**Kick-off: six-rotor inspection drone**

An inspection contractor wants an electric hexacopter to carry cameras and scanners round bridges, masts and plant. It flies the machines with its own crews and repairs them in its own workshop. We will build 120 a year.

**Flight**
- Payload: 5 kg under the body, up to 350 mm tall, on four M4 screws at the corners of a 140 mm square. It needs battery voltage at 3 A and a CAN pair.
- Mass with batteries, without payload: 13.5 kg.
- Hover without payload: 0.7 h, drawing 1,200 W at 44.4 V nominal, which the crews' chargers serve.
- Peak thrust: 74 N from each rotor.
- Touchdown at 1.5 m/s with the payload on, without lasting damage.
- Light rain, and air up to 40 °C.
- The pilot must see at a distance which way the nose points.

**Size**
- At most 2.6 m across the turning rotors, the width of the crews' landing mat.
- For the road, the largest piece must fit a box 1.0 m square and 750 mm high.

**Handling and repair**
- One person makes it ready and changes batteries without tools.
- A damaged rotor unit is swapped on site by hand. A unit that turns the wrong way for its place must not go unnoticed.
- In the workshop, motors and their electronics are changed with hand tools and no soldering.

**Our shop**
We are a small metal and plastics shop. We cannot lay up or cure laminates, though we can buy finished laminated parts and cut laminate sheet.

## Design

### What the numbers ask for

The mass budget is tight for a shop without laminating, so I size hover and touchdown for 21 kg with payload, not 18.5.

- Hover: 21 × 9.81 / 6 = 34 N a rotor. Peak is 74 N.
- Energy: 1,200 W × 0.7 h = 840 Wh.
- Touchdown: ½ × 21 × 1.5² / 4 = 5.9 J a foot.

### Layout

| Choice | Taken | Rejected | Why it loses |
|---|---|---|---|
| Rotors | 736 mm propellers on an 800 mm radius, discs 64 mm apart | 824 mm on 888 mm, filling the 2.6 m | It would save a tenth of the hover power, but peak torque grows with diameter to 2.9 N m, or 30.5 A in a 30 A motor, and the landing mat has no margin left |
| Body | Closed sheet shell that carries the arms | Two 484 mm plates, 2 mm thick, clamping the arms | 2.0 kg of aluminium before a rain hood that carries nothing |
| Arms | Plug in | Fold on hinges | Leads flex at each fold, and a broken arm must be unwired |
| Gear | Two continuous hoops | Four separate legs | Each root would put 156 N m into the thin floor |
| Arm tube | Aluminium | Bought carbon | Carbon saves 0.3 kg over six arms, but can hide a crack where aluminium shows a dent |

### Rotor, motor and current

The propeller sits directly on a flat 100 rpm/V outrunner, with no reducer. Full-load hover takes 2.6 × 34 / 74 = 1.2 N m against 1.4 rated. Peak is 2.6 N m at 3,400 rpm: 27 A in the windings, or 28 A with idle losses, under half of the controller's 60 A. Of the two 10 × 19 × 5 bearings, the lower one takes the 74 N of thrust; its static rating is near 800 N, of which about a quarter may act along the shaft.

At 85% efficiency a motor draws about 25 A at peak, so six draw 150 A. That is the full rating of the battery feed plug; payload and avionics add 3 A, and sagging packs more, so the plugs from pack to board need a higher rating before release.

### From motor to hull, in metal

The motor screws to an aluminium seat bonded and pinned in a 50 × 1 tube. The plastic pod is a fairing that carries only its cover and the speed controller. At the tube's inner screw holes, 74 N × 323 mm / 1,690 mm³ = 14 MPa. The tube itself bends 0.3 mm.

At the hull the tube ends in a plug with a 52 mm spigot, which enters a socket by 37 mm. The joint face sees 74 × 350 = 26 N m. A hand-tight collar pulls with about 400 N, and a flange alone would need 26 / 0.0285 = 910 N. So the spigot carries the bending and the collar only keeps it home.

A dowel aligns the joint before the contacts meet. Sockets for clockwise and anticlockwise rotors are keyed 90° apart, so an arm of the wrong hand lies with its motor on its side.

### The hull

Two 0.8 mm pressings meet at the arms' mid-height. The weld therefore lies on the neutral axis of thrust bending, where softened metal matters least. A stub sees 74 × 402 / 2,320 = 13 MPa at the socket's inner end. Paired ribs run under each stub and stand in a 1.5 mm floor plate.

A 364 mm hatch passes the whole 356 mm deck. The domed lid has a hinge at the rear, a toggle latch at the nose and a foam gasket squeezed from 7.5 to 5.5 mm. A blind brass bush sits in the rim.

### Landing gear

Taking 14 N/mm for the spring of a foot, 5.9 J and the 51 N of weight on it give 51 + √(51² + 2 × 5,900 × 14) = 460 N. The 22 × 1.5 hoop then sees 460 × 340 / 464 = 337 MPa beside its clamp. 6061 would yield at 276, so it is 7075-T6 (503). It stays undrilled, with the clamps' bolt and screw passing beside it. The feet stand 43 mm outside the hoops' roots, and the skids tie front and rear feet together.

Ground that grips stops the feet sliding. I then expect about twice the foot load, and some 20 g at packs and payload.

### Pieces and processes

| Pieces | Material | Process and what it asks |
|---|---|---|
| Hull halves | 5052-H32, 0.8 | Drawn and trimmed, then welded; split at the waist |
| Ribs, floor plate, hinge plate, brackets, pod covers | 5052-H32, 1.2 to 1.5 | Laser; all flat |
| Sockets, plugs, collars, posts, clamp discs | 6061-T6 | Turned; round forms |
| Motor seats, saddles | 6061-T6 | Seats turned and milled, saddles milled |
| Arm tubes | 6061-T6 | Sawn, drilled |
| Hoops, skids | 7075-T6 | Bent at one 250 radius; sawn |
| Skid tees | A356 | Investment cast, hollow |
| Pod halves | ASA, 1.8 wall | Injection moulded, 720 of each a year; split on the arm axis |
| Deck, arcs, lid ring | Phenolic laminate | Routed |
| Belly plate | G10, 3 thick | Routed |
| Lid | PC | Hot formed, trimmed |
| Contact carriers, masts | PA12 | Nylon powder printing, no tool |
| Rim bush | Brass C360 | Turned |
| Gasket, pads, grommets, skid rings | Foam, EPDM | Laser-cut; rings sawn |
| Distribution board | FR4 | Etched, populated |

Motors, controllers, balanced carbon propellers, packs, avionics, hinge, latch, fuses and connectors are bought.

### Power and wiring

Two 22.2 V, 22 Ah packs in series give 977 Wh at 44.4 V. They lie side by side on the deck, and their plugs are the isolator. One board on the floor feeds six arms. Each arm has two power leads and a signal pair, which pass between its ribs and over four contacts in the joint. Spare lead lies coiled in the arm, so the pod's cover drops 40 mm and uncovers three plugs. The motors' common supply has no fuse, because one would stop every rotor at once. But without any, a short in an arm could draw the packs' rated 22 × 15 = 330 A through its 14 AWG leads. Each arm's branch therefore has its own 30 A plug-in fuse on the board, above the 25 A peak, so that a short in an arm costs one rotor and starts no fire. A blown fuse is changed with the deck lifted out. A short on the bench must show that it blows before the packs' protection boards trip, or all six would stop.

### Assembly and service

1. Weld the hull; bond in the sockets, then the ribs, brackets and floor plate through the hatch.
2. Fit the board and its leads, then gear and belly plate on four M5 bolts.
3. Fit the arcs, the finished deck, packs and lid.
4. Build the arms on the bench and plug them in; propellers go on last.

Tube, plug, seat and pod are bonded, so a bent tube means a new arm structure. Motor, controller and cover move across with screws and plugs. The lid folds right back onto the rear stubs, and the two rear propellers must first be turned aside.

### Check against the memo

| Target | Verdict |
|---|---|
| 120 a year | Processes chosen for it; not costed |
| 5 kg on the 140 mm square | Met in flight: 24.5 N × 31 mm / 111 mm³ = 7 MPa where the belly plate is thinned, against some 300 for G10. Gear bolts stand 14 mm below the face, so a mounting plate over 185 mm square needs spacers |
| 350 mm payload height | Met: 418 mm to the ground, and 418 − 460 / 14 = 385 at touchdown |
| 3 A and CAN | Met: outlet with a 5 A fuse, and 15 A socket with two signal contacts on the belly plate |
| 13.5 kg | **Missed**: about 16 kg estimated with wiring, the price of metal in place of laminate. Hull and ribs, about 1.6 kg, must be bought in carbon laminate, which at the same thickness saves 1.6 × (1 − 1.55 / 2.68) = 0.7 kg. It needs glass between it and the aluminium against corrosion, and a search for hidden cracks after every crash; final weight and price are to be worked out. With 0.2 kg allowed for a lapped waist and pads, would 15.5 kg do? |
| 1,200 W hover | **Missed**: 786 W ideal / 0.6 = about 1,300 W; at 15.5 kg, 1,300 × (15.5 / 16)^1.5 = 1,240 W, still a little over; would that do? |
| 0.7 h | **Missed** narrowly: 977 × 0.9 / 1,300 = 0.68 h; at 15.5 kg, 977 × 0.9 / 1,240 = 0.71 h, too close to call before a hover test |
| 44.4 V | Met in flight: 2 × 22.2. Charging at 44.4 V needs a series lead, which isn't in the model yet; do the crews' chargers balance two packs that way, or take single ones? |
| 74 N a rotor | Met to rounding in cool air: the motor is rated 7.5 kgf, or 73.6 N, with this propeller. Air at 40 °C is 8% thinner and asks for 4% more speed; whether nearly empty packs give it must be worked out and measured |
| 1.5 m/s touchdown | **Missed** on gripping ground, where the skin may dimple at the saddles. These need wider pads against the skin. The belly's flat ends at the saddles' outer corners, 152 mm from the centre, so a plain plate could widen them only inward; the pads' form must be worked out, pads and hoops for the doubled load, and deck, straps and belly plate for the 20 g. The pads add some mass. On sliding feet the hoops hold by calculation, which is to be tested |
| Rain, 40 °C | To be tested: the arm joints have O-rings, but the motors are open, and at the lid's sides, where it gives, I expect only 0.5 mm of gasket squeeze, so the lid ring must be stiffened there. Heat in motors, controllers and packs is to be measured in full-load hover at 40 °C |
| Visible nose | Two red arms; range to be tested |
| 2.6 m across | Met: 2.34 m |
| Road box | Met: 906 × 906 × 666 mm with the arms off |
| Ready, and packs changed, without tools | Met: collars, latch, straps and plugs |
| Rotor unit swapped by hand, wrong hand noticed | Met: one collar, and the motor lies sideways. **Missed** where the damage has shorted the arm: the new one stays dead until its fuse is changed, and the deck above that comes out only with tools. The fuses must move onto the deck, within reach under the lid |
| No soldering | Met if spare motors are supplied with their plug fitted, its phases always in the same order; a new controller must also be set to its rotor's direction. After either change the unit must be run without its propeller, as the key can't show a motor that turns the wrong way |

One more risk: I estimate the lowest airframe vibration at 29 Hz, and the rotors hover at 34 to 39 Hz. The first airframe gets a tap test before the flight controller's filters are set; if the two meet, the part that swings must be stiffened.

To the buyer: the model that follows still has the metal hull and saddles without pads. Pads must go in, the fuses move up, the plugs from pack to board get a higher rating, the lid ring be stiffened, and hoops, deck, straps and belly plate be worked out for touchdown on gripping ground, before we release it. The hull waits for your answer on the mass and the hover power.

design.py (build123d, millimetres) builds the pieces and their assembly, and ends with product, the parts list, where each made piece names the folder of its shop programs. Its other words: bodies: what moves as one, the first standing still; joins: how the copies of a body hold; joints: a tree, each at 0 in the pose drawn; stops: copies that meet at the end of a range; followers: pushed along until they touch; cables: drawn only; order: each copy with the way it comes from, and how far; show: about six seconds of the product at work; carries: the load of its use; yearly: how many are made in a year; spec: the ratings, loads, sizes and flows of such a product; drives: what moves each axis; tools: tool points with their payload; balances: it walks, flies, swims or balances. Part 1 of 3:

FILE: design.py
"""Industrial hexacopter: closed round body, hinged dome, six plug-in arms, hoop gear. The nose points to -x."""

import functools
import math

from build123d import *


# ---- Layout. Heights of body and arms count from the plane of the arm axes.
ARMS = 6
FIRST_ARM = 150  # arms 1 and 2 are the red pair at the nose
ROTOR_R = 800
BLADE_ANGLES = (56, 123, 0, 57, 112, 3)

SHELL_WALL, WELD_GAP = 0.8, 0.15
WAIST_R = 242
BELLY_Z = -62
BILGE_R, BILGE_SWEEP = 46, 50
SEAM_R, SEAM_Z = 205, 71
CONE = 49  # slope of the band that shell and lid share
LEDGE_R, STEP_BEND_R = 201, 2.4
RIM_Z = 74
HATCH_D = 364
STUB_ROWS = ((150, 46), (210, 46), (270, 46), (310, 45), (350, 39.5), (385, 32.5), (402, 31))  # from the centre, radius
STUB_END = 428
STUB_BLEND = 35
STUB_R = STUB_ROWS[-1][1]
FLOOR_Z = BELLY_Z + SHELL_WALL
ROOF_Z = RIM_Z - SHELL_WALL
BUSH_R, BUSH_ANGLE = 193, 205
BUSH_D, BUSH_BORE, BUSH_L, BUSH_FLANGE_D, BUSH_FLANGE_T = 7, 5, 5, 10, 1
BUSH_DEEP = 3.5  # blind, so that no rain gets in
DRAIN_D = 4  # drain and the barometer's vent, sheltered by the belly plate

# ---- Lid, formed PC here
LID_SHEET, LID_WALL = 1.2, 1.05  # before and after forming
LID_GAP = 0.8
LID_BAND = 26  # straight part of the dome
LID_SHOULDER_R, LID_CROWN_SLOPE = 130, 27
RING_BORE, RING_T = 354, 2
GASKET_BORE, GASKET_W, GASKET_T = HATCH_D, 6, 7.5  # closed-cell EPDM of 20 to 25 kPa, wholly on the rim; the lid squeezes it by 27%
HINGE_X, HINGE_L, HINGE_LEAF, HINGE_T, HINGE_K, HINGE_PIN = 203.5, 32, 17, 1.2, 5.5, 2.5  # so that the nuts clear the dome
HINGE_MIDDLE = 11  # width of the moving knuckle
HINGE_HOLES = [(189, y) for y in (-10, 10)]
HINGE_PLATE, HINGE_PLATE_X = (10, 40), 190  # backs the rim between the rear wall bracket and the step
HINGE_Z = RIM_Z + HINGE_K / 2
RING_Z = RIM_Z + HINGE_K
LID_OPEN = 189.2  # folded back, it lies on the two rear stubs
HOOK_S = 10  # the catch's hook, up the slope from the seam

# ---- Toggle latch 50 x 18 and its catch plate, as sold
LATCH_L, LATCH_W, LATCH_T, LATCH_WIRE, LATCH_RIVET = 50, 18, 1, 2, 2.5
LATCH_REACH, LATCH_BASE = 19, 27  # from the lever's pivot to the bail's end and to the base's tail
LATCH_PIVOT_Z, LATCH_BAIL_Z, LATCH_NOSE, LATCH_THROW = 6.2, 4.6, 4.8, 5
LATCH_HOLES = (-8, -22)
LATCH_S = HOOK_S - LATCH_REACH + LATCH_WIRE
CATCH_L, CATCH_HOOK = 16, 9.5
CATCH_HOLES = [(12, y) for y in (-5, 5)]

PLATE_T, RIB_T, SHEET_T, BOND_LINE = 2, 1.2, 1.5, 0.15
RIB_GAP = 16  # the arm's leads run between each pair
RIB_FOOT, RIB_TONGUE = 95, 290
SHELF_Z, SHELF_FROM, SHELF_TO = -22, 108, 181
RIB_HEAD = 186
RIB_WINDOWS = (((109, -52), (139, -52), (125, -29)), ((133, -29), (170, -29), (149, -52)), ((159, -52), (198, -44), (179, -29)),
               ((190, -22), (193, 60), (234, 4)), ((194, -29), (241, -3), (274, -35), (215, -36)),
               ((218, 39), (242, 11), (274, 35)), ((249, 4), (283, -30), (283, 32)))
RIB_CORNER, RIB_RELIEF = 3.5, 7
TAB_R, TAB_L, TAB_H, RIB_SLOT_W = 141, 8, 2.5, 1.6  # each rib stands in a slot of the floor plate, and its tab in a slot of an arc
REST_R, REST_L = 116, 24  # inside the arcs the ribs reach up to the deck, and carry it under the packs' ends
FLOOR_PLATE_D, FLOOR_TOP = 304, FLOOR_Z + SHEET_T
FLOOR_NOTCH_X, FLOOR_NOTCH_RIM = 66, 17  # open at nose and tail; its rim runs so far beside an arm's axis
FLOOR_WINDOW, FLOOR_WINDOW_AT = (38, 42), (39, 82)
GROMMET_R, GROMMET_Z, GROMMET_H, GROMMET_T = 129, -32, 17, 3  # carries an arm's leads between its ribs
GROMMET_BORE, GROMMET_SLIT = 8.5, 2  # open at the top, so that finished leads are pressed in
BRACKET_R, BRACKET_W, BRACKET_HEAD_W, BRACKET_HEAD_H = 183, 42, 62, 16
BRACKET_WINDOW, BRACKET_WINDOW_Z = (28, 32), (-27, 12, 51)
ARC_IN, ARC_OUT, ARC_SPAN, ARC_T = 130, 152, 136, 3
DECK_D = 356
DECK_Z = SHELF_Z + ARC_T
DECK_TOP = DECK_Z + PLATE_T
DECK_SCREW, DECK_SPARE_HOLE, DECK_POST_HOLE = (112, 85), (106, 92), 5
LONG_SLOT, LONG_SLOT_Y = (120, 15), (20, 58)
SHORT_SLOT, SHORT_SLOT_SIDE, SHORT_SLOT_R, OUTER_SLOT_R = (46, 6.5), 47, (83, 106, 131), 148
PORT_X, PORT_SIZE = 150, (13, 27)
BELLY_D, BELLY_T = 305, 3
BELLY_CHANNEL_W, BELLY_CHANNEL_DEEP = 70, 1.5  # lightens its top between the hoops; open at both ends, so that it drains
PAYLOAD_SQUARE = 140  # four M4 nuts
DECK_NUT, PAYLOAD_NUT = (3, 4.2, 5.6, 1.5), (4, 6.4, 8.7, 2)  # broaching nuts KF2: thread, hole, body's diameter and height
NUT_SHANK_L = 1.5

GEAR_POST = (86, 112)
POST_D, POST_FLANGE_D, POST_FLANGE_T, POST_M3_DEEP, POST_PILOT = 8, 16, 2, 9, 2
POST_SEAT_D, POST_SPIGOT_D, POST_SPIGOT_L = 7, 6.8, 1.3  # the spigot stands in the floor plate
POST_H = SHELF_Z - FLOOR_TOP
CLAMP_Y, CLAMP_BOLT_X = 100, 15  # a bolt and a screw pass beside the tube, which stays undrilled
HOOP_D, HOOP_WALL, HOOP_BEND_R = 22, 1.5, 250
HOOP_TOP, HOOP_BEND_1, HOOP_FLANK, HOOP_TWIST, HOOP_BEND_2, HOOP_SHIN = 250, 59, 45, 32, 20, 176
SADDLE_W, SADDLE_L, SADDLE_H, SADDLE_BACK = 42, 16, 12.9, 2  # a pair's cheeks meet once they have nipped the tube by 0.2
HOOP_Z = BELLY_Z - SADDLE_BACK - HOOP_D / 2
BELLY_PLATE_TOP = HOOP_Z - SADDLE_BACK - HOOP_D / 2
SKID_D, SKID_WALL, SKID_L = 16, 1, 900
TEE_D, TEE_L, TEE_BORE, TEE_NECK = 23, 34, 16.5, 15
SKID_LIFT = (TEE_BORE - SKID_D) / 2  # the pinch screw presses the skid against the top of the bore
TEE_SPIGOT_D, TEE_SPIGOT_L, TEE_CORE_D = HOOP_D - 2 * HOOP_WALL - 0.4, 25, 14  # spigot and sleeve are cast hollow, so that no heavy place is left where they meet
SKID_RING_D, SKID_RING_BORE, SKID_RING_L = 25, 15, 12

# ---- Arm joint. Stations count outward from the stub's end
SPIGOT_D, SPIGOT_PLAY = 52, 0.06  # H8/f7
THREAD_D, THREAD_P, THREAD_FROM = 60, 2, 12  # M60 x 2
SOCKET_FACE, SOCKET_BACK, SOCKET_FLANGE_T, SOCKET_NECK_D = 22, -30, 2, 56.4
LOCK_RING, NECK_FROM = (56, 2.5), 8  # O-ring 56 x 2.5 in the thread's relief: its drag on the collar's skirt keeps the collar tight
SOCKET_D = 2 * (STUB_R - SHELL_WALL) - 0.6
SOCKET_RING, SOCKET_RING_D, SOCKET_BACK_BORE = (-24, -16), 46, 57
STUB_SCREW_S, ARM_SCREW_S, RADIAL_SCREWS = -20, 49, 4
KEY_S, KEY_D, KEY_L, KEY_SLOT_W = -6, 3, 5, 3.1
KEY_ANGLES = (0, 90)  # the joints of anticlockwise and clockwise rotors are clocked apart, so no arm goes upright into a socket of the other hand
SPIGOT_TIP = -14.7
PLUG_FLANGE_D, PLUG_FLANGE_TO, PLUG_SHOULDER, PLUG_END = 57, 26, 30.5, 64
PLUG_MOUTH_D, PLUG_MOUTH_TO, PLUG_BORE, PLUG_STEP, PLUG_TAIL_BORE = 48.4, -1, 47.4, 24, 45.4
PLUG_RING, PLUG_RING_D = (45, 53), 37
ORING_BORE, ORING_CORD, GROOVE_D, GROOVE_S, GROOVE_W = 49, 1.5, 49.6, 16, 2  # O-ring 49 x 1.5
COLLAR_D, COLLAR_FROM, COLLAR_TO, COLLAR_LIP_D, COLLAR_RELIEF_D = 66, 2.5, 30, 51, 60.6
COLLAR_THREAD = (13, 22)
FLUTES, FLUTE_D, FLUTE_DEEP, FLUTE_L = 20, 6, 1.1, 20
CARRIER_WEB, CARRIER_RIM, CARRIER_FLANGE_D, CARRIER_FLANGE_T = 2, 1.4, 49, 0.8
POWER_PINS, SIGNAL_PINS = [(0, y) for y in (5, -5)], [(10, y) for y in (3, -3)]  # up, across
POWER_CONTACT, SIGNAL_CONTACT = (4, 5.5, 9), (2, 3, 7)  # pin, body, pin's length
CONTACT_L = 16
GLUE = 0.2  # bond gap on a diameter

ARM_D, ARM_WALL = 50, 1
PLUG_TAIL_D = ARM_D - 2 * ARM_WALL - 0.3
POD_R, POD_FLANK_R, POD_TOP, POD_BOTTOM, POD_HEEL, POD_BLEND = 55.5, 105, 36, -38, 6, 7
POD_WALL, POD_FLOOR_T, POD_MOUTH_D = 1.8, 3, 76
POD_NECK_D, POD_NECK_BORE, POD_NECK_L, POD_NECK_TAPER = 54, ARM_D + 0.3, 80, (10, 0.8)
POD_LIP, POD_LIP_FROM = (0.8, 1.5), -40  # on the lower half, away from the neck; the seam is bonded and filled
COVER_T, COVER_D, COVER_SCREW_R = 1.5, 84, 37.5  # the cover comes off downward with the speed controller
INSERT_D, INSERT_L, INSERT_BOSS, DRAFT = 4, 4, (8.4, 6), 1
VENT, VENT_Y = (26, 4), (21, 29)

# ---- Motor seat: a spigot, a bulkhead and a channel. Stations count outward from the pod's centre, heights from the tube's axis
SEAT_TIP, SEAT_SHOULDER, SEAT_BULKHEAD, SEAT_END = -77, -49, -46.5, 19
SEAT_RING_FROM, SEAT_RING_D, SEAT_PIN_S = -57, 41, -53
SEAT_PIN_L, SEAT_PIN_PROUD = 6, 1  # two pins tie seat and tube together, and their ends locate the pod
SEAT_Z, SEAT_T, SEAT_BORE = 6.5, 4, 20
SEAT_WEB_Z, SEAT_POCKET_W, SEAT_POCKET_R = -9, 43, 5.5
SEAT_LEAD_D, SEAT_LEAD_Z = 22, -7  # passes the leads with their plugs

# ---- Outrunner 8108, 24 slots and 28 poles, heights from its mounting face
MOTOR_Z = SEAT_Z + SEAT_T
MOTOR_D, MOTOR_H, MOTOR_BASE_D, MOTOR_BASE_T, MOTOR_PCD = 87, 28, 48, 6, 36
MOTOR_TUBE_D, MOTOR_TUBE_TOP = 26, 22
BEARING, BEARING_Z = (10, 19, 5), (1, 17)  # 6800
SLOTS, POLES, SPOKES = 24, 28, 12
STATOR_D, YOKE_D, STACK_Z, STACK_H, TOOTH_W = 79, 50, 11, 8, 2.6
COIL_FROM, COIL_TO, COIL_W, COIL_H = 26, 38, (5.4, 7.4), 16
AIR_GAP, MAGNET_T, FLUX_RING_Z = 0.4, 2, (7, 24)
BELL_WINDOW, BELL_SPOKE, BELL_T = (24, 40.5), 2.6, 2.5
BOSS_D, BOSS_TOP, PILOT_D, PILOT_H, PROP_PCD = 30, 38, 8, 6, 20
ESC_SIZE, ESC_SCREW_X = (56, 30, 16), 22
ESC_SUPPLY, ESC_THROTTLE, ESC_PHASES = (-20, -2), (-20, 10.5), (20, 0)  # its sockets

# ---- Carbon propeller 29 x 9.5, bought balanced; heights from the hub's middle
HUB_D, HUB_T, HUB_DRAFT = 50, 12, 2
PROP_Z = MOTOR_Z + BOSS_TOP + HUB_T / 2
BLADE_LAND = 1  # blunt edges
BLADE_ARCH = 0.025  # of the chord; gives 7.5 kgf at 3400 rpm
BLADE_ROWS = (  # radius, leading edge y and z, trailing edge y and z, thickness, roundness
    (14, 18, 0, -18, 0, 9, 1), (36, 18, 1, -18, -2, 8.5, 0.9), (62, 25, 4, -24, -8, 7, 0.4), (92, 30, 6, -33, -14, 5.2, 0.1),
    (125, 32, 7, -36, -13, 4.2, 0), (160, 32, 6.5, -34, -9, 3.9, 0), (195, 30.5, 6, -30, -5.5, 3.6, 0), (230, 28.5, 5.5, -25.5, -3.5, 3.3, 0),
    (265, 25.5, 5, -21, -1.5, 3, 0), (300, 21.5, 4, -17, -0.5, 2.7, 0), (330, 17.5, 3.5, -14, 0, 2.4, 0),
    (354, 13, 3, -11.5, 0.5, 2.1, 0), (368, 6, 2.5, -9, 1, 1.8, 0))
DISC_D, DISC_T, DISC_BORE, DISC_CHAMFER = 32, 3, 4, 0.8

# ---- Electrics
BOARD_D, BOARD_T, STANDOFF_L, STANDOFF_AF = 140, 2, 10, 5.5
BOARD_Z = FLOOR_TOP + STANDOFF_L
BOARD_HOLE_D, BOARD_HOLE_R, BOARD_HOLE_ANGLES = 3.2, 60, (60, 120, 240, 300)
BOARD_ARM, BOARD_SIGNAL = (54, 3.6), (44, 1)  # the pins of each arm's sockets: from the centre, to each side
BOARD_FEED_HOLE, BOARD_ARM_HOLE = 4.4, 2.7
BOARD_FEED, BOARD_LINK = (52, 7), (-52, 10)  # battery feed at the rear, flight controller's plugs at the front
BOARD_RESERVE, BOARD_PAYLOAD = (-59.5, 12), (-62, -7)  # plugs of the second 5 V rail and of the payload
FUSE_R, FUSE_HOLDER, FUSE_SIZE, FUSE_BLADE, FUSE_BLADE_Y = 32, (8, 22, 9), (5, 19, 12), (0.7, 5.2, 7), 4.9  # one blade fuse for each arm, inside its socket
# Keyed plugs: thickness, width, length of the grip, length of the nose
XT60, MR60, PH2, XT30, FEED_PLUG = (8.2, 15.6, 9, 7), (8.5, 20.5, 9, 7), (4.5, 6, 4, 4), (6, 14, 10, 6), (12, 26, 14, 12)
ARM_SOCKET_SPAN, FEED_SOCKET_SPAN = (-2, 15), (-6, 18)  # back and mouth, from their pins
GLAND_X, GLAND_D, GLAND_HOLE, GLAND_AF, GLAND_H, GLAND_THREAD_L, GLAND_NUT, GLAND_BORE = -110, 12, 12.2, 15, 21, 7, (18, 5), 5
PAYLOAD_SOCKET_X = -150  # on top of the belly plate, its mouth at the front edge
PACK_SIZE, PACK_Y = (200, 75, 78), 65
STRAP_X, STRAP_W, STRAP_T = 42, 20, 1.2
PORT_BODY, PORT_FLANGE, PORT_SCREW_Y, PORT_POLE_Y = FEED_PLUG[:2], (16, 46, 2.5), 18.5, 6
PORT_ABOVE, PORT_BELOW = FEED_PLUG[3], 10
SLACK_FROM, SLACK_PITCH, SLACK_R, SLACK_TURNS = 520, 85, 14, 2  # the leads lie coiled in each arm, so that the cover drops clear of its pod
CONTROLLER_SIZE, PAD_SIZE, PAD_X = (84, 44, 16), (16, 44, 4), 22
GNSS_X, RADIO_X, RECEIVER_X = -138, 80, 138  # three masts hold the aerials in the dome, above packs and metal rim, the transmitter far from the satellite receiver
MAST_H, MAST_D, MAST_SCREW_Y, MAST_FOOT_T, MAST_TOP_D = 100, 12, 12, 9, 44
GNSS_D, GNSS_H = 60, 16
RECEIVER_SIZE, RECEIVER_AERIAL = (30, 46, 13), (3, 30)
RADIO_SIZE, RADIO_AERIAL = (54, 30, 14), (8, 45)

UP = (Align.CENTER, Align.CENTER, Align.MIN)
DOWN = (Align.CENTER, Align.CENTER, Align.MAX)
FLIP, ACROSS = Rot(180, 0, 0), (90, 0, 0)
M25_CLEAR, M3_CLEAR, M4_CLEAR, M5_CLEAR = 2.9, 3.4, 4.5, 5.5
M3_SINK, M4_SINK = 6.72, 8.96
M3_WASHER, M5_WASHER = (3.2, 7, 0.5), (5.3, 15, 1)  # ISO 7089, ISO 7093


def sin(angle):
    return math.sin(math.radians(angle))


def cos(angle):
    return math.cos(math.radians(angle))


def tan(angle):
    return math.tan(math.radians(angle))


def polar(radius, angle):
    return radius * cos(angle), radius * sin(angle)


def corners(x, y):
    return [(x, y), (-x, y), (-x, -y), (x, -y)]


def cross(radius):
    """Four places on the diagonals."""
    return [polar(radius, 45 + 90 * k) for k in range(4)]


def cone_r(z, inset=0):
    """Radius of the conical band at height z, inset under its surface."""
    return SEAM_R - (z - SEAM_Z) / tan(CONE) - inset / sin(CONE)


def on_cone(s):
    """A place on the band at the nose, s up the slope from the seam: x up the slope, z outward."""
    return Plane((s * cos(CONE) - SEAM_R, 0, SEAM_Z + s * sin(CONE)), x_dir=(cos(CONE), 0, sin(CONE)), z_dir=(-sin(CONE), 0, cos(CONE))).location


def radial(radius, station):
    """Four places round a joint's z axis, each with z outward; the first is on top."""
    return [Rot(0, 0, 360 * k / RADIAL_SCREWS) * Pos(radius, 0, station) * Rot(0, 90, 0) for k in range(RADIAL_SCREWS)]


def along_arm(x):
    """A frame on the arm's axis with z outward and x up."""
    return Plane((x, 0, 0), x_dir=(0, 0, 1), z_dir=(1, 0, 0)).location


def turned(*profile):
    """A solid of revolution about z through points (diameter, z)."""
    with BuildPart() as part:
        with BuildSketch(Plane.XZ):
            with BuildLine():
                Polyline([(d / 2, z) for d, z in profile], close=True)
            make_face()
        revolve(axis=Axis.Z)
    return part.part


def leg_path():
    """The front left leg from the hoop's middle down: (place, heading) at the ends of its straights and the middles of its bends."""
    place, heading, toward = Vector(0, 0, 0), Vector(0, -1, 0), Vector(0, 0, -1)
    stations = [(place, heading)]
    for feed, twist, angle in ((HOOP_TOP / 2, 0, HOOP_BEND_1), (HOOP_FLANK, -HOOP_TWIST, HOOP_BEND_2)):
        start = place + heading * feed
        toward = toward * cos(twist) + heading.cross(toward) * sin(twist)
        stations += [(start + (heading * sin(a) + toward * (1 - cos(a))) * HOOP_BEND_R, heading * cos(a) + toward * sin(a)) for a in (0, angle / 2, angle)]
        toward = toward * cos(angle) - heading * sin(angle)
        place, heading = stations[-1]
    return stations + [(place + heading * HOOP_SHIN, heading)]


LEG = leg_path()
SHIN_WAY = LEG[-1][1]
FOOT = LEG[-1][0] + SHIN_WAY * TEE_NECK + Vector(-GEAR_POST[0], 0, HOOP_Z)  # the tee's centre
SKID_AT = FOOT - Vector(0, SHIN_WAY.Y, SHIN_WAY.Z).normalized() * SKID_LIFT
TEE_LEAN = math.degrees(math.asin(-SHIN_WAY.X))
AXIS_Z = SKID_RING_D / 2 - SKID_AT.Z  # the arm axes above the floor

ARM_ANGLES = [FIRST_ARM + 360 * k / ARMS for k in range(ARMS)]
JOINT = along_arm(STUB_END)
POSTS = corners(*GEAR_POST)
DECK_SCREWS = corners(*DECK_SCREW)
BOARD_HOLES = [polar(BOARD_HOLE_R, a) for a in BOARD_HOLE_ANGLES]
PORTS = [(PORT_X, side * SHORT_SLOT_SIDE) for side in (1, -1)]
PORT_SCREWS = [(x, y + side * PORT_SCREW_Y) for x, y in PORTS for side in (1, -1)]
CLAMPS = corners(GEAR_POST[0], CLAMP_Y)
GEAR_BOLTS = corners(GEAR_POST[0] + CLAMP_BOLT_X, CLAMP_Y)
MASTS = [(x, 0) for x in (GNSS_X, RADIO_X, RECEIVER_X)]
MAST_SCREWS = [(x, side * MAST_SCREW_Y) for x, _ in MASTS for side in (1, -1)]
RIB_Y = (RIB_GAP + RIB_T) / 2
STUB_SCREWS = [Rot(0, 0, a) * JOINT * place for a in ARM_ANGLES for place in radial(STUB_R, STUB_SCREW_S)]
LATCH_SCREWS = [on_cone(LATCH_S + x) for x in LATCH_HOLES]
CATCH_SCREWS = [on_cone(HOOK_S + x) * Pos(0, y, 0) for x, y in CATCH_HOLES]


# ======== Body


@functools.cache
def saucer(inset):
    """The round body without its stubs, inset under the outer surface."""
    keel_r = (-BELLY_Z - BILGE_R * sin(BILGE_SWEEP)) / (1 - sin(BILGE_SWEEP))
    shoulder_r = (SEAM_Z / tan(CONE) - WAIST_R + SEAM_R) / (cos(CONE) / tan(CONE) - 1 + sin(CONE))
    ledge_r, ridge_r = LEDGE_R - inset * tan(22.5), STEP_BEND_R + SHELL_WALL - inset
    with BuildPart() as body:
        with BuildSketch(Plane.XZ):
            with BuildLine():
                bilge = JernArc((WAIST_R - inset, 0), (0, -1), BILGE_R - inset, -BILGE_SWEEP)
                keel = JernArc(bilge @ 1, bilge % 1, keel_r - inset, BILGE_SWEEP - 90)
                shoulder = JernArc(bilge @ 0, (0, 1), shoulder_r - inset, 90 - CONE)
                FilletPolyline(shoulder @ 1, (cone_r(SEAM_Z - inset, inset), SEAM_Z - inset), (ledge_r, SEAM_Z - inset), (ledge_r - RIM_Z + SEAM_Z, RIM_Z - inset),
                               (0, RIM_Z - inset), radius=(ridge_r, STEP_BEND_R + inset, ridge_r))
                Polyline((0, RIM_Z - inset), (0, BELLY_Z + inset), keel @ 1)
            make_face()
        revolve(axis=Axis.Z)
    return body.part


@functools.cache
def hull(inset, end):
    """The body with its six blended stubs, which reach to end."""
    rows = [(x, r - inset) for x, r in STUB_ROWS]
    with BuildPart() as stub:
        with BuildSketch():
            with BuildLine():
                Spline(rows, tangents=((1, 0), (1, 0)))
                Polyline(rows[-1], (end, rows[-1][1]), (end, 0), (rows[0][0], 0), rows[0])
            make_face()
        revolve(axis=Axis.X)
    with BuildPart() as body:
        add(saucer(inset))
        with PolarLocations(0, ARMS, FIRST_ARM):
            add(stub.part)
        fillet(body.edges().filter_by(GeomType.BSPLINE).filter_by(lambda e: math.hypot(e.center().X, e.center().Y) < WAIST_R + 5), STUB_BLEND + inset)
    return body.part


FLOOR_HOLES = [*((at, M5_CLEAR) for at in GEAR_BOLTS), *((at, M3_CLEAR) for at in BOARD_HOLES), ((0, 0), DRAIN_D)]  # through skin and floor plate


def shell_holes():
    """Each hole in the shell: its place on the outer surface, with z outward, and its diameter."""
    return [*((place, M3_CLEAR) for place in STUB_SCREWS + LATCH_SCREWS),
            *((Pos(x, y, RIM_Z), M25_CLEAR) for x, y in HINGE_HOLES),
            (Pos(*polar(BUSH_R, BUSH_ANGLE), RIM_Z), BUSH_D),
            *((Pos(x, y, BELLY_Z) * FLIP, d) for (x, y), d in (*FLOOR_HOLES, ((GLAND_X, 0), GLAND_HOLE)))]


@functools.cache
def skin():
    """The shell as welded and drilled."""
    with BuildPart() as shell:
        add(hull(0, STUB_END - GLUE / 2))
        add(hull(SHELL_WALL, STUB_END + 2), mode=Mode.SUBTRACT)
        with Locations((0, 0, RIM_Z)):
            Cylinder(HATCH_D / 2, 4 * SHELL_WALL, mode=Mode.SUBTRACT)
        for d in sorted({d for _, d in shell_holes()}):
            with Locations([place for place, size in shell_holes() if size == d]):
                Cylinder(d / 2, 4 * SHELL_WALL, mode=Mode.SUBTRACT)
    return shell.part


def make_upper_shell():
    with BuildPart() as shell:
        add(skin())
        split(bisect_by=Plane.XY.offset(WELD_GAP / 2), keep=Keep.TOP)
    return shell.part


def make_lower_shell():
    with BuildPart() as shell:
        add(skin())
        split(bisect_by=Plane.XY.offset(-WELD_GAP / 2), keep=Keep.BOTTOM)
    return shell.part


BUSH_SHANK_D = BUSH_D + 0.08  # knurled, and pressed in
BUSH_OUTSIDE = ((BUSH_SHANK_D - 0.6, -BUSH_L), (BUSH_SHANK_D, 0.3 - BUSH_L), (BUSH_SHANK_D, 0), (BUSH_FLANGE_D, 0), (BUSH_FLANGE_D, BUSH_FLANGE_T - 0.3),
                (BUSH_FLANGE_D - 0.6, BUSH_FLANGE_T))


def make_rim_bush():
    with BuildPart() as bush:
        add(turned((0, -BUSH_L), *BUSH_OUTSIDE, (BUSH_BORE, BUSH_FLANGE_T), (BUSH_BORE, BUSH_FLANGE_T - BUSH_DEEP), (0, BUSH_FLANGE_T - BUSH_DEEP - 0.3 * BUSH_BORE)))
    return bush.part


@functools.cache
def dome(inset, low):
    """The lid's solid form down to height low, inset under its surface."""
    top = SEAM_Z + LID_BAND * sin(CONE) - inset * cos(CONE)
    with BuildPart() as body:
        with BuildSketch(Plane.XZ):
            with BuildLine():
                band = Line((cone_r(low, inset), low), (cone_r(top, inset), top))
                shoulder = JernArc(band @ 1, band % 1, LID_SHOULDER_R - inset, CONE - LID_CROWN_SLOPE)
                crown = JernArc(shoulder @ 1, shoulder % 1, (shoulder @ 1).X / sin(LID_CROWN_SLOPE), LID_CROWN_SLOPE)
                Polyline(crown @ 1, (0, low), band @ 0)
            make_face()
        revolve(axis=Axis.Z)
    return body.part


LID_EDGE_Z = SEAM_Z + LID_GAP
LID_NOTCH_W, LID_NOTCH_X, LID_NOTCH_R = HINGE_L + 3, cone_r(RING_Z + 1.5, LID_WALL), 3.2


def make_lid():
    with BuildPart() as lid:
        add(dome(0, LID_EDGE_Z))
        add(dome(LID_WALL, LID_EDGE_Z - 1), mode=Mode.SUBTRACT)
        with BuildSketch(Plane.XY.offset(SEAM_Z)):  # notch for the hinge
            with Locations((LID_NOTCH_X, 0)):
                RectangleRounded(20, LID_NOTCH_W, LID_NOTCH_R, align=(Align.MIN, Align.CENTER))
        extrude(amount=20, mode=Mode.SUBTRACT)
        with Locations(CATCH_SCREWS):
            Cylinder(M3_CLEAR / 2, 4 * LID_WALL, mode=Mode.SUBTRACT)
    return lid.part


RING_LAND = 0.4
RING_D = 2 * cone_r(RING_Z + RING_LAND, LID_WALL + GLUE / 2)


def make_lid_ring():
    with BuildPart() as ring:  # its bevel lies against the dome
        add(turned((RING_BORE, 0), (RING_D, 0), (RING_D, RING_LAND), (RING_D - 2 * (RING_T - RING_LAND) / tan(CONE), RING_T), (RING_BORE, RING_T)))
        with Locations(HINGE_HOLES):
            Hole(M25_CLEAR / 2)
    return ring.part


def make_lid_gasket():
    with BuildPart() as gasket:
        with BuildSketch():
            Circle(GASKET_BORE / 2 + GASKET_W)
            Circle(GASKET_BORE / 2, mode=Mode.SUBTRACT)
            with Locations((HINGE_X - HINGE_LEAF - GLUE, 0)):  # it runs on unbroken inside the hinge
                Rectangle(HINGE_LEAF, HINGE_L + 1, align=(Align.MIN, Align.CENTER), mode=Mode.SUBTRACT)
        extrude(amount=GASKET_T)
    return gasket.part


def make_hinge_plate():
    with BuildPart() as plate:
        with BuildSketch(), Locations((HINGE_PLATE_X, 0)):
            RectangleRounded(*HINGE_PLATE, 2)
        extrude(amount=SHEET_T)
        with Locations(HINGE_HOLES):
            Hole(M25_CLEAR / 2)
    return plate.part


def make_rib():
    """A truss under one stub; its outer edge is the shell's inside."""
    plane = Plane.YZ.offset(RIB_GAP / 2 + RIB_T)
    inside = plane.to_local_coords(section(hull(SHELL_WALL + BOND_LINE, STUB_END), plane).face())
    with BuildPart() as rib:
        with BuildSketch():
            with BuildLine():
                FilletPolyline((RIB_FOOT, BELLY_Z - 5), (RIB_FOOT, FLOOR_Z + 8), (SHELF_FROM - 6, SHELF_Z), (SHELF_TO, SHELF_Z), (RIB_HEAD, RIM_Z + 5),
                               (RIB_TONGUE, RIM_Z + 5), (RIB_TONGUE, BELLY_Z - 5), radius=2, close=True)
            make_face()
            add(inside, mode=Mode.INTERSECT)
            with Locations((LEDGE_R, SEAM_Z)):  # relief at the rim's step
                Circle(RIB_RELIEF, mode=Mode.SUBTRACT)
            with Locations((TAB_R, SHELF_Z)):
                RectangleRounded(TAB_L, 2 * TAB_H, 0.8)
            with Locations((REST_R, SHELF_Z)):
                RectangleRounded(REST_L, 2 * ARC_T, 1)
            for window in RIB_WINDOWS:
                with BuildLine():
                    FilletPolyline(window, radius=RIB_CORNER, close=True)
                make_face(mode=Mode.SUBTRACT)
        extrude(amount=RIB_T, dir=(0, 0, 1))
    return rib.part


def make_floor_plate():
    """Doubles the floor, ties the ribs' feet together and carries the gear."""
    notch = [(x, side * (x * sin(180 / ARMS) - FLOOR_NOTCH_RIM) / cos(180 / ARMS)) for x, side in ((FLOOR_NOTCH_X, -1), (FLOOR_PLATE_D, -1), (FLOOR_PLATE_D, 1), (FLOOR_NOTCH_X, 1))]
    with BuildPart() as plate:
        with BuildSketch():
            Circle(FLOOR_PLATE_D / 2)
            with PolarLocations(0, 2):
                Polygon(*notch, align=None, mode=Mode.SUBTRACT)
            with Locations(corners(*FLOOR_WINDOW_AT)):
                RectangleRounded(*FLOOR_WINDOW, 4, mode=Mode.SUBTRACT)
            with PolarLocations(RIB_FOOT - GLUE / 2, ARMS, FIRST_ARM), GridLocations(0, 2 * RIB_Y, 1, 2):
                Rectangle(RIB_TONGUE, RIB_T + GLUE, align=(Align.MIN, Align.CENTER), mode=Mode.SUBTRACT)
        extrude(amount=SHEET_T)
        for place, d in (*FLOOR_HOLES, *((at, POST_SEAT_D) for at in POSTS)):
            with Locations(place):
                Hole(d / 2)
    return plate.part


def make_lead_grommet():
    with BuildPart() as grommet:
        with BuildSketch():
            RectangleRounded(RIB_GAP, GROMMET_H, 1)
            Circle(GROMMET_BORE / 2, mode=Mode.SUBTRACT)
            Rectangle(GROMMET_SLIT, GROMMET_H, align=(Align.CENTER, Align.MIN), mode=Mode.SUBTRACT)
        extrude(amount=GROMMET_T)
    return grommet.part


def make_wall_bracket():
    """A ladder that props the rim between two stubs; it is slid outward until it bears, and bedded in epoxy."""
    plane = Plane.YZ.offset(BRACKET_R + SHEET_T)
    inside = plane.to_local_coords(section(saucer(SHELL_WALL), plane).face())
    with BuildPart() as bracket:
        with BuildSketch():
            half = [(BRACKET_W / 2, BELLY_Z), (BRACKET_W / 2, ROOF_Z - BRACKET_HEAD_H - 8), (BRACKET_HEAD_W / 2, ROOF_Z - BRACKET_HEAD_H + 6), (BRACKET_HEAD_W / 2, RIM_Z)]
            Polygon(*half, *[(-x, z) for x, z in reversed(half)], align=None)
            add(inside, mode=Mode.INTERSECT)
            with Locations([(0, z) for z in BRACKET_WINDOW_Z]):
                RectangleRounded(*BRACKET_WINDOW, 3, mode=Mode.SUBTRACT)
        extrude(amount=SHEET_T, dir=(0, 0, 1))
    return bracket.part


def make_support_arc():
    with BuildPart() as arc:
        with BuildSketch():
            Circle(ARC_OUT)
            Circle(ARC_IN, mode=Mode.SUBTRACT)
            Polygon((0, 0), polar(4 * ARC_OUT, 90 - ARC_SPAN / 2), polar(4 * ARC_OUT, 90 + ARC_SPAN / 2), align=None, mode=Mode.INTERSECT)
            with PolarLocations(TAB_R, ARMS, FIRST_ARM), GridLocations(0, 2 * RIB_Y, 1, 2):
                SlotCenterToCenter(TAB_L, RIB_SLOT_W, mode=Mode.SUBTRACT)
        extrude(amount=ARC_T)
        with Locations([(x, y, ARC_T) for x, y in POSTS[:2]]):
            CounterSinkHole(M3_CLEAR / 2, M3_SINK / 2, counter_sink_angle=90)
        with Locations(DECK_SCREWS[:2]):
            Hole(DECK_NUT[1] / 2)
    return arc.part


LONG_SLOTS = [(0, side * y, 0) for y in LONG_SLOT_Y for side in (1, -1)]  # x, y, angle
SHORT_SLOTS = [(*at, 0) for r in (*SHORT_SLOT_R, OUTER_SLOT_R) for at in corners(SHORT_SLOT_SIDE, r)] + [(*at, 90) for r in SHORT_SLOT_R for at in corners(r, SHORT_SLOT_SIDE)]
DECK_PORTS, PORT_CORNER = corners(PORT_X, SHORT_SLOT_SIDE), 3
DECK_HOLES = DECK_SCREWS + corners(*DECK_SPARE_HOLE) + PORT_SCREWS + MAST_SCREWS


def make_deck():
    with BuildPart() as deck:
        with BuildSketch():
            Circle(DECK_D / 2)
            for slots, size in ((LONG_SLOTS, LONG_SLOT), (SHORT_SLOTS, SHORT_SLOT)):
                with Locations([Location((x, y, 0), angle) for x, y, angle in slots]):
                    SlotOverall(*size, mode=Mode.SUBTRACT)
            with Locations(DECK_PORTS):
                RectangleRounded(*PORT_SIZE, PORT_CORNER, mode=Mode.SUBTRACT)
        extrude(amount=PLATE_T)
        with Locations(DECK_HOLES):
            Hole(M3_CLEAR / 2)
        with Locations(POSTS):  # a key reaches the arcs' screws
            Hole(DECK_POST_HOLE / 2)
    return deck.part


PAYLOAD_HOLES = corners(PAYLOAD_SQUARE / 2, PAYLOAD_SQUARE / 2)


def make_belly_plate():
    with BuildPart() as plate:
        Cylinder(BELLY_D / 2, BELLY_T, align=UP)
        with Locations((0, 0, BELLY_T)):
            Box(BELLY_CHANNEL_W, 2 * BELLY_D, BELLY_CHANNEL_DEEP, align=DOWN, mode=Mode.SUBTRACT)
        with Locations(GEAR_BOLTS):
            Hole(M5_CLEAR / 2)
        with Locations(PAYLOAD_HOLES):
            Hole(PAYLOAD_NUT[1] / 2)
    return plate.part


# ======== Landing gear


POST_OUTSIDE = ((POST_FLANGE_D, 0), (POST_FLANGE_D, POST_FLANGE_T), (POST_D + 2, POST_FLANGE_T), (POST_D, POST_FLANGE_T + 1), (POST_D, POST_H - 0.5), (POST_D - 1, POST_H))
POST_SPIGOT = ((POST_SPIGOT_D - 0.6, -POST_SPIGOT_L), (POST_SPIGOT_D, 0.3 - POST_SPIGOT_L), (POST_SPIGOT_D, 0))


def make_gear_post():
    """Stands over a hoop, and passes the packs' weight straight down to it."""
    with BuildPart() as post:
        add(turned((0, -POST_SPIGOT_L), *POST_SPIGOT, *POST_OUTSIDE, (0, POST_H)))
        with Locations((0, 0, POST_H)):
            Hole(3 / 2, POST_M3_DEEP)
            Hole(2.5 / 2, POST_M3_DEEP + POST_PILOT)
    return post.part


SADDLE_BOLT, SADDLE_SCREW = (Pos(side * CLAMP_BOLT_X, 0, 0) * Plane.XZ.location for side in (1, -1))


def clamp_half():
    """Its back lies on y = 0, the hoop runs along z."""
    with BuildPart() as saddle:
        with BuildSketch():
            Rectangle(SADDLE_W, SADDLE_H, align=(Align.CENTER, Align.MIN))
            with Locations((0, SADDLE_BACK + HOOP_D / 2)):
                Circle(HOOP_D / 2, mode=Mode.SUBTRACT)
        extrude(amount=SADDLE_L / 2, both=True)
        with Locations(SADDLE_BOLT):
            Hole(M5_CLEAR / 2)
    return saddle.part


def make_saddle():
    with BuildPart() as saddle:
        add(clamp_half())
        with Locations(SADDLE_SCREW):
            Hole(4 / 2)
    return saddle.part


def make_saddle_cap():
    with BuildPart() as cap:
        add(clamp_half())
        with Locations(SADDLE_SCREW):
            CounterSinkHole(M4_CLEAR / 2, M4_SINK / 2, counter_sink_angle=90)
    return cap.part


def make_hoop():
    """Two legs in one tube; they splay toward -x."""
    left = [place for place, _ in LEG[1:]]
    right = [Vector(p.X, -p.Y, p.Z) for p in left]
    with BuildPart() as hoop:
        with BuildLine() as path:
            Line(left[0], right[0])
            for p in (left, right):
                ThreePointArc(p[0:3])
                Line(p[2:4])
                ThreePointArc(p[3:6])
                Line(p[5:7])
        with BuildSketch(Plane(left[-1], z_dir=SHIN_WAY)):
            Circle(HOOP_D / 2)
            Circle(HOOP_D / 2 - HOOP_WALL, mode=Mode.SUBTRACT)
        sweep(path=path.wire())
    return hoop.part


TEE_BRANCH = Plane((0, 0, 0), x_dir=(0, 0, 1), z_dir=(sin(TEE_LEAN), cos(TEE_LEAN), 0))
TEE_TOP = TEE_NECK + TEE_SPIGOT_L


def tee_blank():
    """The tee's solid form: its sleeve along x, the spigot for the leg leaning from y."""
    with BuildPart() as tee:
        Cylinder(TEE_D / 2, TEE_L, rotation=(0, 90, 0))
        chamfer(tee.edges().filter_by(GeomType.CIRCLE), 0.8)
        with Locations(TEE_BRANCH):
            add(turned((0, 0), (HOOP_D, 0), (HOOP_D, TEE_NECK), (TEE_SPIGOT_D, TEE_NECK), (TEE_SPIGOT_D, TEE_TOP - 1), (TEE_SPIGOT_D - 2, TEE_TOP), (0, TEE_TOP)))
    return tee.part


def make_skid_tee():
    with BuildPart() as tee:
        add(tee_blank())
        Cylinder(TEE_BORE / 2, TEE_L, rotation=(0, 90, 0), mode=Mode.SUBTRACT)
        with Locations(TEE_BRANCH.offset(TEE_TOP)):
            Hole(TEE_CORE_D / 2, TEE_TOP)
        with Locations(Plane.XZ):
            Cylinder(3 / 2, TEE_D, align=UP, mode=Mode.SUBTRACT)  # pinch screw
    return tee.part


def make_skid():
    with BuildPart() as skid:
        Cylinder(SKID_D / 2, SKID_L)
        Hole(SKID_D / 2 - SKID_WALL)
    return skid.part


def make_skid_ring():
    with BuildPart() as ring:
        Cylinder(SKID_RING_D / 2, SKID_RING_L, align=UP)
        Hole(SKID_RING_BORE / 2)
    return ring.part


# ======== Arm joint: z outward along the arm, x up. Profiles are (diameter, station).

LEAD_IN = 0.5
SOCKET_OUTSIDE = ((SOCKET_D - 2 * LEAD_IN, SOCKET_BACK), (SOCKET_D, SOCKET_BACK + LEAD_IN), (SOCKET_D, 0), (2 * STUB_R, 0), (2 * STUB_R, SOCKET_FLANGE_T),
                  (THREAD_D, SOCKET_FLANGE_T), (THREAD_D, NECK_FROM), (SOCKET_NECK_D, NECK_FROM), (SOCKET_NECK_D, THREAD_FROM), (THREAD_D, THREAD_FROM),
                  (THREAD_D, SOCKET_FACE - 1.3), (THREAD_D - 2.6, SOCKET_FACE))
SOCKET_INSIDE = ((SPIGOT_D + 2 * LEAD_IN, SOCKET_FACE), (SPIGOT_D, SOCKET_FACE - 1.5), (SPIGOT_D, SOCKET_RING[1]), (SOCKET_RING_D, SOCKET_RING[1]),
                 (SOCKET_RING_D, SOCKET_RING[0]), (SOCKET_BACK_BORE, SOCKET_RING[0]), (SOCKET_BACK_BORE, SOCKET_BACK))
KEY_PLACE = radial(SOCKET_D / 2, KEY_S)[0]


def make_socket():
    with BuildPart() as socket:
        add(turned(*SOCKET_OUTSIDE, *SOCKET_INSIDE))
        with Locations(radial(SOCKET_D / 2, STUB_SCREW_S)):
            Hole(3 / 2, 8)
        with Locations(KEY_PLACE):
            Hole(KEY_D / 2, 8)
    return socket.part


PLUG_D = SPIGOT_D - SPIGOT_PLAY
PLUG_OUTSIDE = ((PLUG_D - 2 * LEAD_IN, SPIGOT_TIP), (PLUG_D, SPIGOT_TIP + 1.5), (PLUG_D, SOCKET_FACE), (PLUG_FLANGE_D, SOCKET_FACE), (PLUG_FLANGE_D, PLUG_FLANGE_TO),
                (ARM_D, PLUG_FLANGE_TO), (ARM_D, PLUG_SHOULDER), (PLUG_TAIL_D, PLUG_SHOULDER), (PLUG_TAIL_D, PLUG_END - LEAD_IN), (PLUG_TAIL_D - 2 * LEAD_IN, PLUG_END))
PLUG_INSIDE = ((PLUG_TAIL_BORE, PLUG_END), (PLUG_TAIL_BORE, PLUG_RING[1]), (PLUG_RING_D, PLUG_RING[1]), (PLUG_RING_D, PLUG_RING[0]), (PLUG_TAIL_BORE, PLUG_RING[0]),
               (PLUG_TAIL_BORE, PLUG_STEP), (PLUG_BORE, PLUG_STEP), (PLUG_BORE, PLUG_MOUTH_TO), (PLUG_MOUTH_D, PLUG_MOUTH_TO), (PLUG_MOUTH_D, SPIGOT_TIP))
KEY_SLOT_TO = PLUG_MOUTH_TO - KEY_SLOT_W / 2 - 0.15  # centre of the slot's round end


def make_plug():
    with BuildPart() as plug:
        add(turned(*PLUG_OUTSIDE, *PLUG_INSIDE))
        add(turned((GROOVE_D, GROOVE_S), (SPIGOT_D + 1, GROOVE_S), (SPIGOT_D + 1, GROOVE_S + GROOVE_W), (GROOVE_D, GROOVE_S + GROOVE_W)), mode=Mode.SUBTRACT)
        with BuildSketch(Plane.YZ), Locations((0, SPIGOT_TIP)):  # the way of the socket's key
            SlotCenterToCenter(2 * (KEY_SLOT_TO - SPIGOT_TIP), KEY_SLOT_W, rotation=90)
        extrude(amount=PLUG_D, mode=Mode.SUBTRACT)
        with Locations(radial(PLUG_TAIL_D / 2, ARM_SCREW_S)):
            Hole(3 / 2, 8)
    return plug.part


COLLAR_OUTSIDE = ((COLLAR_D - 2, COLLAR_FROM), (COLLAR_D, COLLAR_FROM + 1), (COLLAR_D, COLLAR_TO - 2.5), (COLLAR_D - 5, COLLAR_TO))
COLLAR_INSIDE = ((COLLAR_LIP_D, COLLAR_TO), (COLLAR_LIP_D, PLUG_FLANGE_TO), (COLLAR_RELIEF_D, PLUG_FLANGE_TO), (COLLAR_RELIEF_D, COLLAR_THREAD[1]),
                 (THREAD_D, COLLAR_THREAD[1]), (THREAD_D, COLLAR_THREAD[0]), (COLLAR_RELIEF_D, COLLAR_THREAD[0]),
                 (COLLAR_RELIEF_D, COLLAR_FROM + 2), (COLLAR_RELIEF_D + 3 * LEAD_IN, COLLAR_FROM))
FLUTE_R = COLLAR_D / 2 + FLUTE_D / 2 - FLUTE_DEEP


def make_collar():
    with BuildPart() as collar:
        add(turned(*COLLAR_OUTSIDE, *COLLAR_INSIDE))
        with Locations((0, 0, COLLAR_TO)), PolarLocations(FLUTE_R, FLUTES):
            Hole(FLUTE_D / 2, FLUTE_L)
    return collar.part


def carrier(d, face, back):
    """A cup with its web at the station face, and a boss round each contact."""
    way = math.copysign(1, back - face)
    with BuildPart() as cup:
        add(turned((0, face), (d, face), (d, back - way * LEAD_IN), (d - 2 * LEAD_IN, back), (d - 2 * CARRIER_RIM, back),
                   (d - 2 * CARRIER_RIM, face + way * CARRIER_WEB), (0, face + way * CARRIER_WEB)))
        for pins, (_, body, _) in ((POWER_PINS, POWER_CONTACT), (SIGNAL_PINS, SIGNAL_CONTACT)):
            with Locations([(x, y, (face + back) / 2) for x, y in pins]):
                Cylinder(body / 2 + 1.8, abs(back - face))
        for pins, (_, body, _) in ((POWER_PINS, POWER_CONTACT), (SIGNAL_PINS, SIGNAL_CONTACT)):
            with Locations(pins):
                Hole((body + GLUE) / 2)
    return cup.part


CARRIER_FACE = SOCKET_RING[1] + CARRIER_FLANGE_T


def make_socket_carrier():
    d = SOCKET_RING_D - GLUE
    with BuildPart() as part:
        add(carrier(d, CARRIER_FACE, SOCKET_RING[0]))
        add(turned((d - 2, SOCKET_RING[1]), (CARRIER_FLANGE_D, SOCKET_RING[1]), (CARRIER_FLANGE_D, CARRIER_FACE), (d - 2, CARRIER_FACE)))
        with Locations(radial(d / 2, STUB_SCREW_S)):  # the radial screws' tips hold and clock it, so that it comes out with its leads
            Hole(M3_CLEAR / 2, 3)
    return part.part

def make_plug_carrier():
    with BuildPart() as part:
        add(carrier(PLUG_MOUTH_D - GLUE, SPIGOT_TIP, PLUG_MOUTH_TO))
        with Locations(radial(PLUG_D / 2 - 0.4, KEY_SLOT_TO)[0]):  # a lug in the end of the key slot clocks it
            Cylinder(KEY_SLOT_W / 2 - GLUE, 2.2, align=DOWN)
    return part.part


# ======== Arm: tube and seat lie as the joint does, z outward and x up; the pod stands upright about its centre, its neck toward -x

POD_S = ROTOR_R - STUB_END  # the pod's centre as a station of the joint
ARM_SPAN = (PLUG_SHOULDER, POD_S + SEAT_SHOULDER)
ARM_HOLES = [*((place, M3_CLEAR) for place in radial(ARM_D / 2, ARM_SCREW_S)), *((place, KEY_SLOT_W) for place in radial(ARM_D / 2, POD_S + SEAT_PIN_S)[1::2])]


def make_arm():
    with BuildPart() as arm:
        with BuildSketch(Plane.XY.offset(ARM_SPAN[0])):
            Circle(ARM_D / 2)
            Circle(ARM_D / 2 - ARM_WALL, mode=Mode.SUBTRACT)
        extrude(amount=ARM_SPAN[1] - ARM_SPAN[0])
        for place, d in ARM_HOLES:
            with Locations(place):
                Hole(d / 2, 2 * ARM_WALL)
    return arm.part


SEAT_OUTSIDE = ((PLUG_TAIL_D - 2 * LEAD_IN, SEAT_TIP), (PLUG_TAIL_D, SEAT_TIP + LEAD_IN), (PLUG_TAIL_D, SEAT_SHOULDER), (ARM_D, SEAT_SHOULDER))
SEAT_INSIDE = ((PLUG_TAIL_BORE, SEAT_TIP), (PLUG_TAIL_BORE, SEAT_RING_FROM), (SEAT_RING_D, SEAT_RING_FROM), (SEAT_RING_D, SEAT_SHOULDER))
SEAT_FACE = Plane((MOTOR_Z, 0, 0), x_dir=(0, 0, 1), z_dir=(1, 0, 0))  # the motor's mounting face, x outward
SEAT_PINS = radial(PLUG_TAIL_D / 2, SEAT_PIN_S)[1::2]


def make_motor_seat():
    with BuildPart() as seat:
        add(turned(*SEAT_OUTSIDE, (ARM_D, SEAT_END), (0, SEAT_END), (0, SEAT_SHOULDER), *SEAT_INSIDE[::-1]))
        for z, reach in ((MOTOR_Z, ARM_D), (SEAT_WEB_Z, -ARM_D)):  # the motor's face and the webs' lower edges
            with BuildSketch(SEAT_FACE.offset(z - MOTOR_Z)), Locations((SEAT_BULKHEAD, 0)):
                Rectangle(2 * ARM_D, 2 * ARM_D, align=(Align.MIN, Align.CENTER))
            extrude(amount=reach, mode=Mode.SUBTRACT)
        with BuildSketch(SEAT_FACE.offset(-SEAT_T)), Locations((SEAT_BULKHEAD, 0)):
            RectangleRounded(2 * ARM_D, SEAT_POCKET_W, SEAT_POCKET_R, align=(Align.MIN, Align.CENTER))
        extrude(amount=-ARM_D, mode=Mode.SUBTRACT)
        with Locations(SEAT_FACE):
            Hole(SEAT_BORE / 2, SEAT_T)
            with Locations(cross(MOTOR_PCD / 2)):
                Hole(M4_CLEAR / 2, SEAT_T)
        with Locations((SEAT_LEAD_Z, 0, SEAT_BULKHEAD)):
            Hole(SEAT_LEAD_D / 2, SEAT_BULKHEAD - SEAT_SHOULDER)
        with Locations(SEAT_PINS):
            Hole(KEY_D / 2, 2 * KEY_L)
    return seat.part


def barrel(inset, bottom, top):
    """The pod's barrel, inset under its outer surface."""
    with BuildPart() as form:
        with BuildSketch(Plane.XZ) as side:
            with Locations((POD_R - POD_FLANK_R, 0)):
                Circle(POD_FLANK_R - inset)
            with Locations((0, bottom)):
                Rectangle(2 * POD_R, top - bottom, align=(Align.MIN, Align.MIN), mode=Mode.INTERSECT)
            fillet(side.vertices().group_by(Axis.Y)[0].sort_by(Axis.X)[-1], POD_HEEL - inset)
        revolve(axis=Axis.Z)
    return form.part


COVER_TOP, COVER_SEAT_D, COVER_SCREWS = POD_BOTTOM + COVER_T, COVER_D + 3 * GLUE, cross(COVER_SCREW_R)


@functools.cache
def pod_form():
    """The pod's solid form: the barrel, blended into its neck."""
    taper_l, taper = POD_NECK_TAPER
    with BuildPart() as form:
        add(barrel(0, POD_BOTTOM, POD_TOP))
        with Locations(along_arm(0)):
            add(turned((0, -POD_NECK_L), (POD_NECK_D - 2 * taper, -POD_NECK_L), (POD_NECK_D, taper_l - POD_NECK_L), (POD_NECK_D, 0), (0, 0)))
        fillet(form.edges().filter_by(GeomType.BSPLINE), POD_BLEND)
    return form.part


def pod_half(keep):
    with BuildPart() as half:
        add(pod_form())
        add(barrel(POD_WALL, POD_BOTTOM + POD_FLOOR_T, POD_TOP + 1), mode=Mode.SUBTRACT)
        with Locations(along_arm(0)):
            Cylinder(POD_NECK_BORE / 2, POD_NECK_L, align=DOWN, mode=Mode.SUBTRACT)
        with Locations((SEAT_PIN_S, 0, 0)):
            Cylinder(KEY_SLOT_W / 2, ARM_D + 2 * (SEAT_PIN_PROUD + GLUE), rotation=ACROSS, mode=Mode.SUBTRACT)
        split(bisect_by=Plane.XY, keep=keep)
    return half.part


def pod_lip(gap):
    """The lip's outline, wider by gap."""
    with BuildSketch() as lip:
        Circle(POD_R - POD_WALL + POD_LIP[0] + gap)
        Circle(POD_R - POD_WALL - gap, mode=Mode.SUBTRACT)
        with Locations((POD_LIP_FROM - gap, 0)):
            Rectangle(POD_R, 2 * POD_R, align=(Align.MAX, Align.CENTER), mode=Mode.SUBTRACT)
    return lip.sketch


def make_upper_pod():
    with BuildPart() as pod:
        add(pod_half(Keep.TOP))
        extrude(pod_lip(GLUE / 2), POD_LIP[1] + GLUE, mode=Mode.SUBTRACT)
    return pod.part


def make_lower_pod():
    with BuildPart() as pod:
        add(pod_half(Keep.BOTTOM))
        extrude(pod_lip(0), POD_LIP[1])
        with Locations((0, 0, POD_BOTTOM)):
            Cylinder(POD_MOUTH_D / 2, POD_FLOOR_T, align=UP, mode=Mode.SUBTRACT)
            Cylinder(COVER_SEAT_D / 2, COVER_T, align=UP, mode=Mode.SUBTRACT)
        with Locations([(x, y, COVER_TOP) for x, y in COVER_SCREWS]):
            Cone(INSERT_BOSS[0] / 2, INSERT_BOSS[0] / 2 - INSERT_BOSS[1] * tan(DRAFT), INSERT_BOSS[1], align=UP)
            Cylinder(INSERT_D / 2, INSERT_BOSS[1], align=UP, mode=Mode.SUBTRACT)
    return pod.part


ESC_SCREWS = [(side * ESC_SCREW_X, 0) for side in (1, -1)]


def make_pod_cover():
    with BuildPart() as cover:
        with BuildSketch():
            Circle(COVER_D / 2)
            with Locations([(0, side * y) for y in VENT_Y for side in (1, -1)]):
                SlotOverall(*VENT, mode=Mode.SUBTRACT)
        extrude(amount=COVER_T)
        with Locations(COVER_SCREWS + ESC_SCREWS):
            Hole(M3_CLEAR / 2)
    return cover.part


# ======== Propeller


def aerofoil(row):
    """The upper and the lower skin across the blade, from the leading land to the trailing one."""
    x, lead_y, lead_z, trail_y, trail_z, thick, roundness = row
    upper, lower = [], []
    for k in range(9):
        u = (1 - cos(22.5 * k)) / 2
        arch = 4 * u * (1 - u) * BLADE_ARCH * (lead_y - trail_y) * (1 - roundness)
        chord = Vector(x, lead_y + (trail_y - lead_y) * u, lead_z + (trail_z - lead_z) * u + arch)
        swell = (thick - BLADE_LAND) * ((1 - roundness) * 2.6 * math.sqrt(u) * (1 - u) + roundness * sin(22.5 * k))
        upper.append(chord + Vector(0, 0, BLADE_LAND / 2 + (0.8 - 0.3 * roundness) * swell))
        lower.append(chord - Vector(0, 0, BLADE_LAND / 2 + (0.2 + 0.3 * roundness) * swell))
    return upper, lower


@functools.cache
def blade():
    """Two skins faired through the aerofoils, and closed all round."""
    upper, lower = (Face.make_surface_from_array_of_points(list(rows), tol=0.005, min_deg=3, max_deg=3) for rows in zip(*map(aerofoil, BLADE_ROWS)))
    return Solid(Shell([upper, lower, *(Face.make_surface_from_curves(a, b) for a, b in zip(upper.edges(), lower.edges()))]))


@functools.cache
def make_propeller_ccw():
    end_d = HUB_D - HUB_T * tan(HUB_DRAFT)
    with BuildPart() as propeller:
        add(turned((0, -HUB_T / 2), (end_d, -HUB_T / 2), (HUB_D, 0), (end_d, HUB_T / 2), (0, HUB_T / 2)), rotation=(0, 0, 90))
        with PolarLocations(0, 2):
            add(blade())
        Hole(PILOT_D / 2)
        with Locations(cross(PROP_PCD / 2)):
            Hole(M3_CLEAR / 2)
    return propeller.part


def make_propeller_cw():
    return mirror(make_propeller_ccw(), about=Plane.XZ)


def make_clamp_disc():
    with BuildPart() as disc:
        Cylinder(DISC_D / 2, DISC_T, align=UP)
        chamfer(disc.edges().group_by(Axis.Z)[-1], DISC_CHAMFER)
        Hole(DISC_BORE / 2)
        with Locations(cross(PROP_PCD / 2)):
            Hole(M3_CLEAR / 2)
    return disc.part




def make_distribution_board():
    with BuildPart() as board:
        Cylinder(BOARD_D / 2, BOARD_T, align=UP)
        with Locations(BOARD_HOLES):
            Hole(BOARD_HOLE_D / 2)
        with Locations([(BOARD_FEED[0], side * BOARD_FEED[1]) for side in (1, -1)]):
            Hole(BOARD_FEED_HOLE / 2)
        with PolarLocations(BOARD_ARM[0], ARMS, FIRST_ARM), GridLocations(0, 2 * BOARD_ARM[1], 1, 2):
            Hole(BOARD_ARM_HOLE / 2)
        with PolarLocations(FUSE_R, ARMS, FIRST_ARM), GridLocations(0, 2 * FUSE_BLADE_Y, 1, 2):
            Hole(BOARD_ARM_HOLE / 2)
    return board.part


def make_mast():
    with BuildPart() as mast:
        with BuildSketch():
            SlotCenterToCenter(2 * MAST_SCREW_Y, MAST_D + 4, rotation=90)
        extrude(amount=MAST_FOOT_T)
        add(turned((0, 0), (MAST_D, 0), (MAST_D, MAST_H - 12), (MAST_D + 12, MAST_H - 2), (MAST_TOP_D, MAST_H - 2), (MAST_TOP_D, MAST_H), (0, MAST_H)))
        Hole(MAST_D / 2 - 2)
        with Locations([(0, side * MAST_SCREW_Y) for side in (1, -1)]):
            Hole(2.3 / 2, MAST_FOOT_T)
    return mast.part
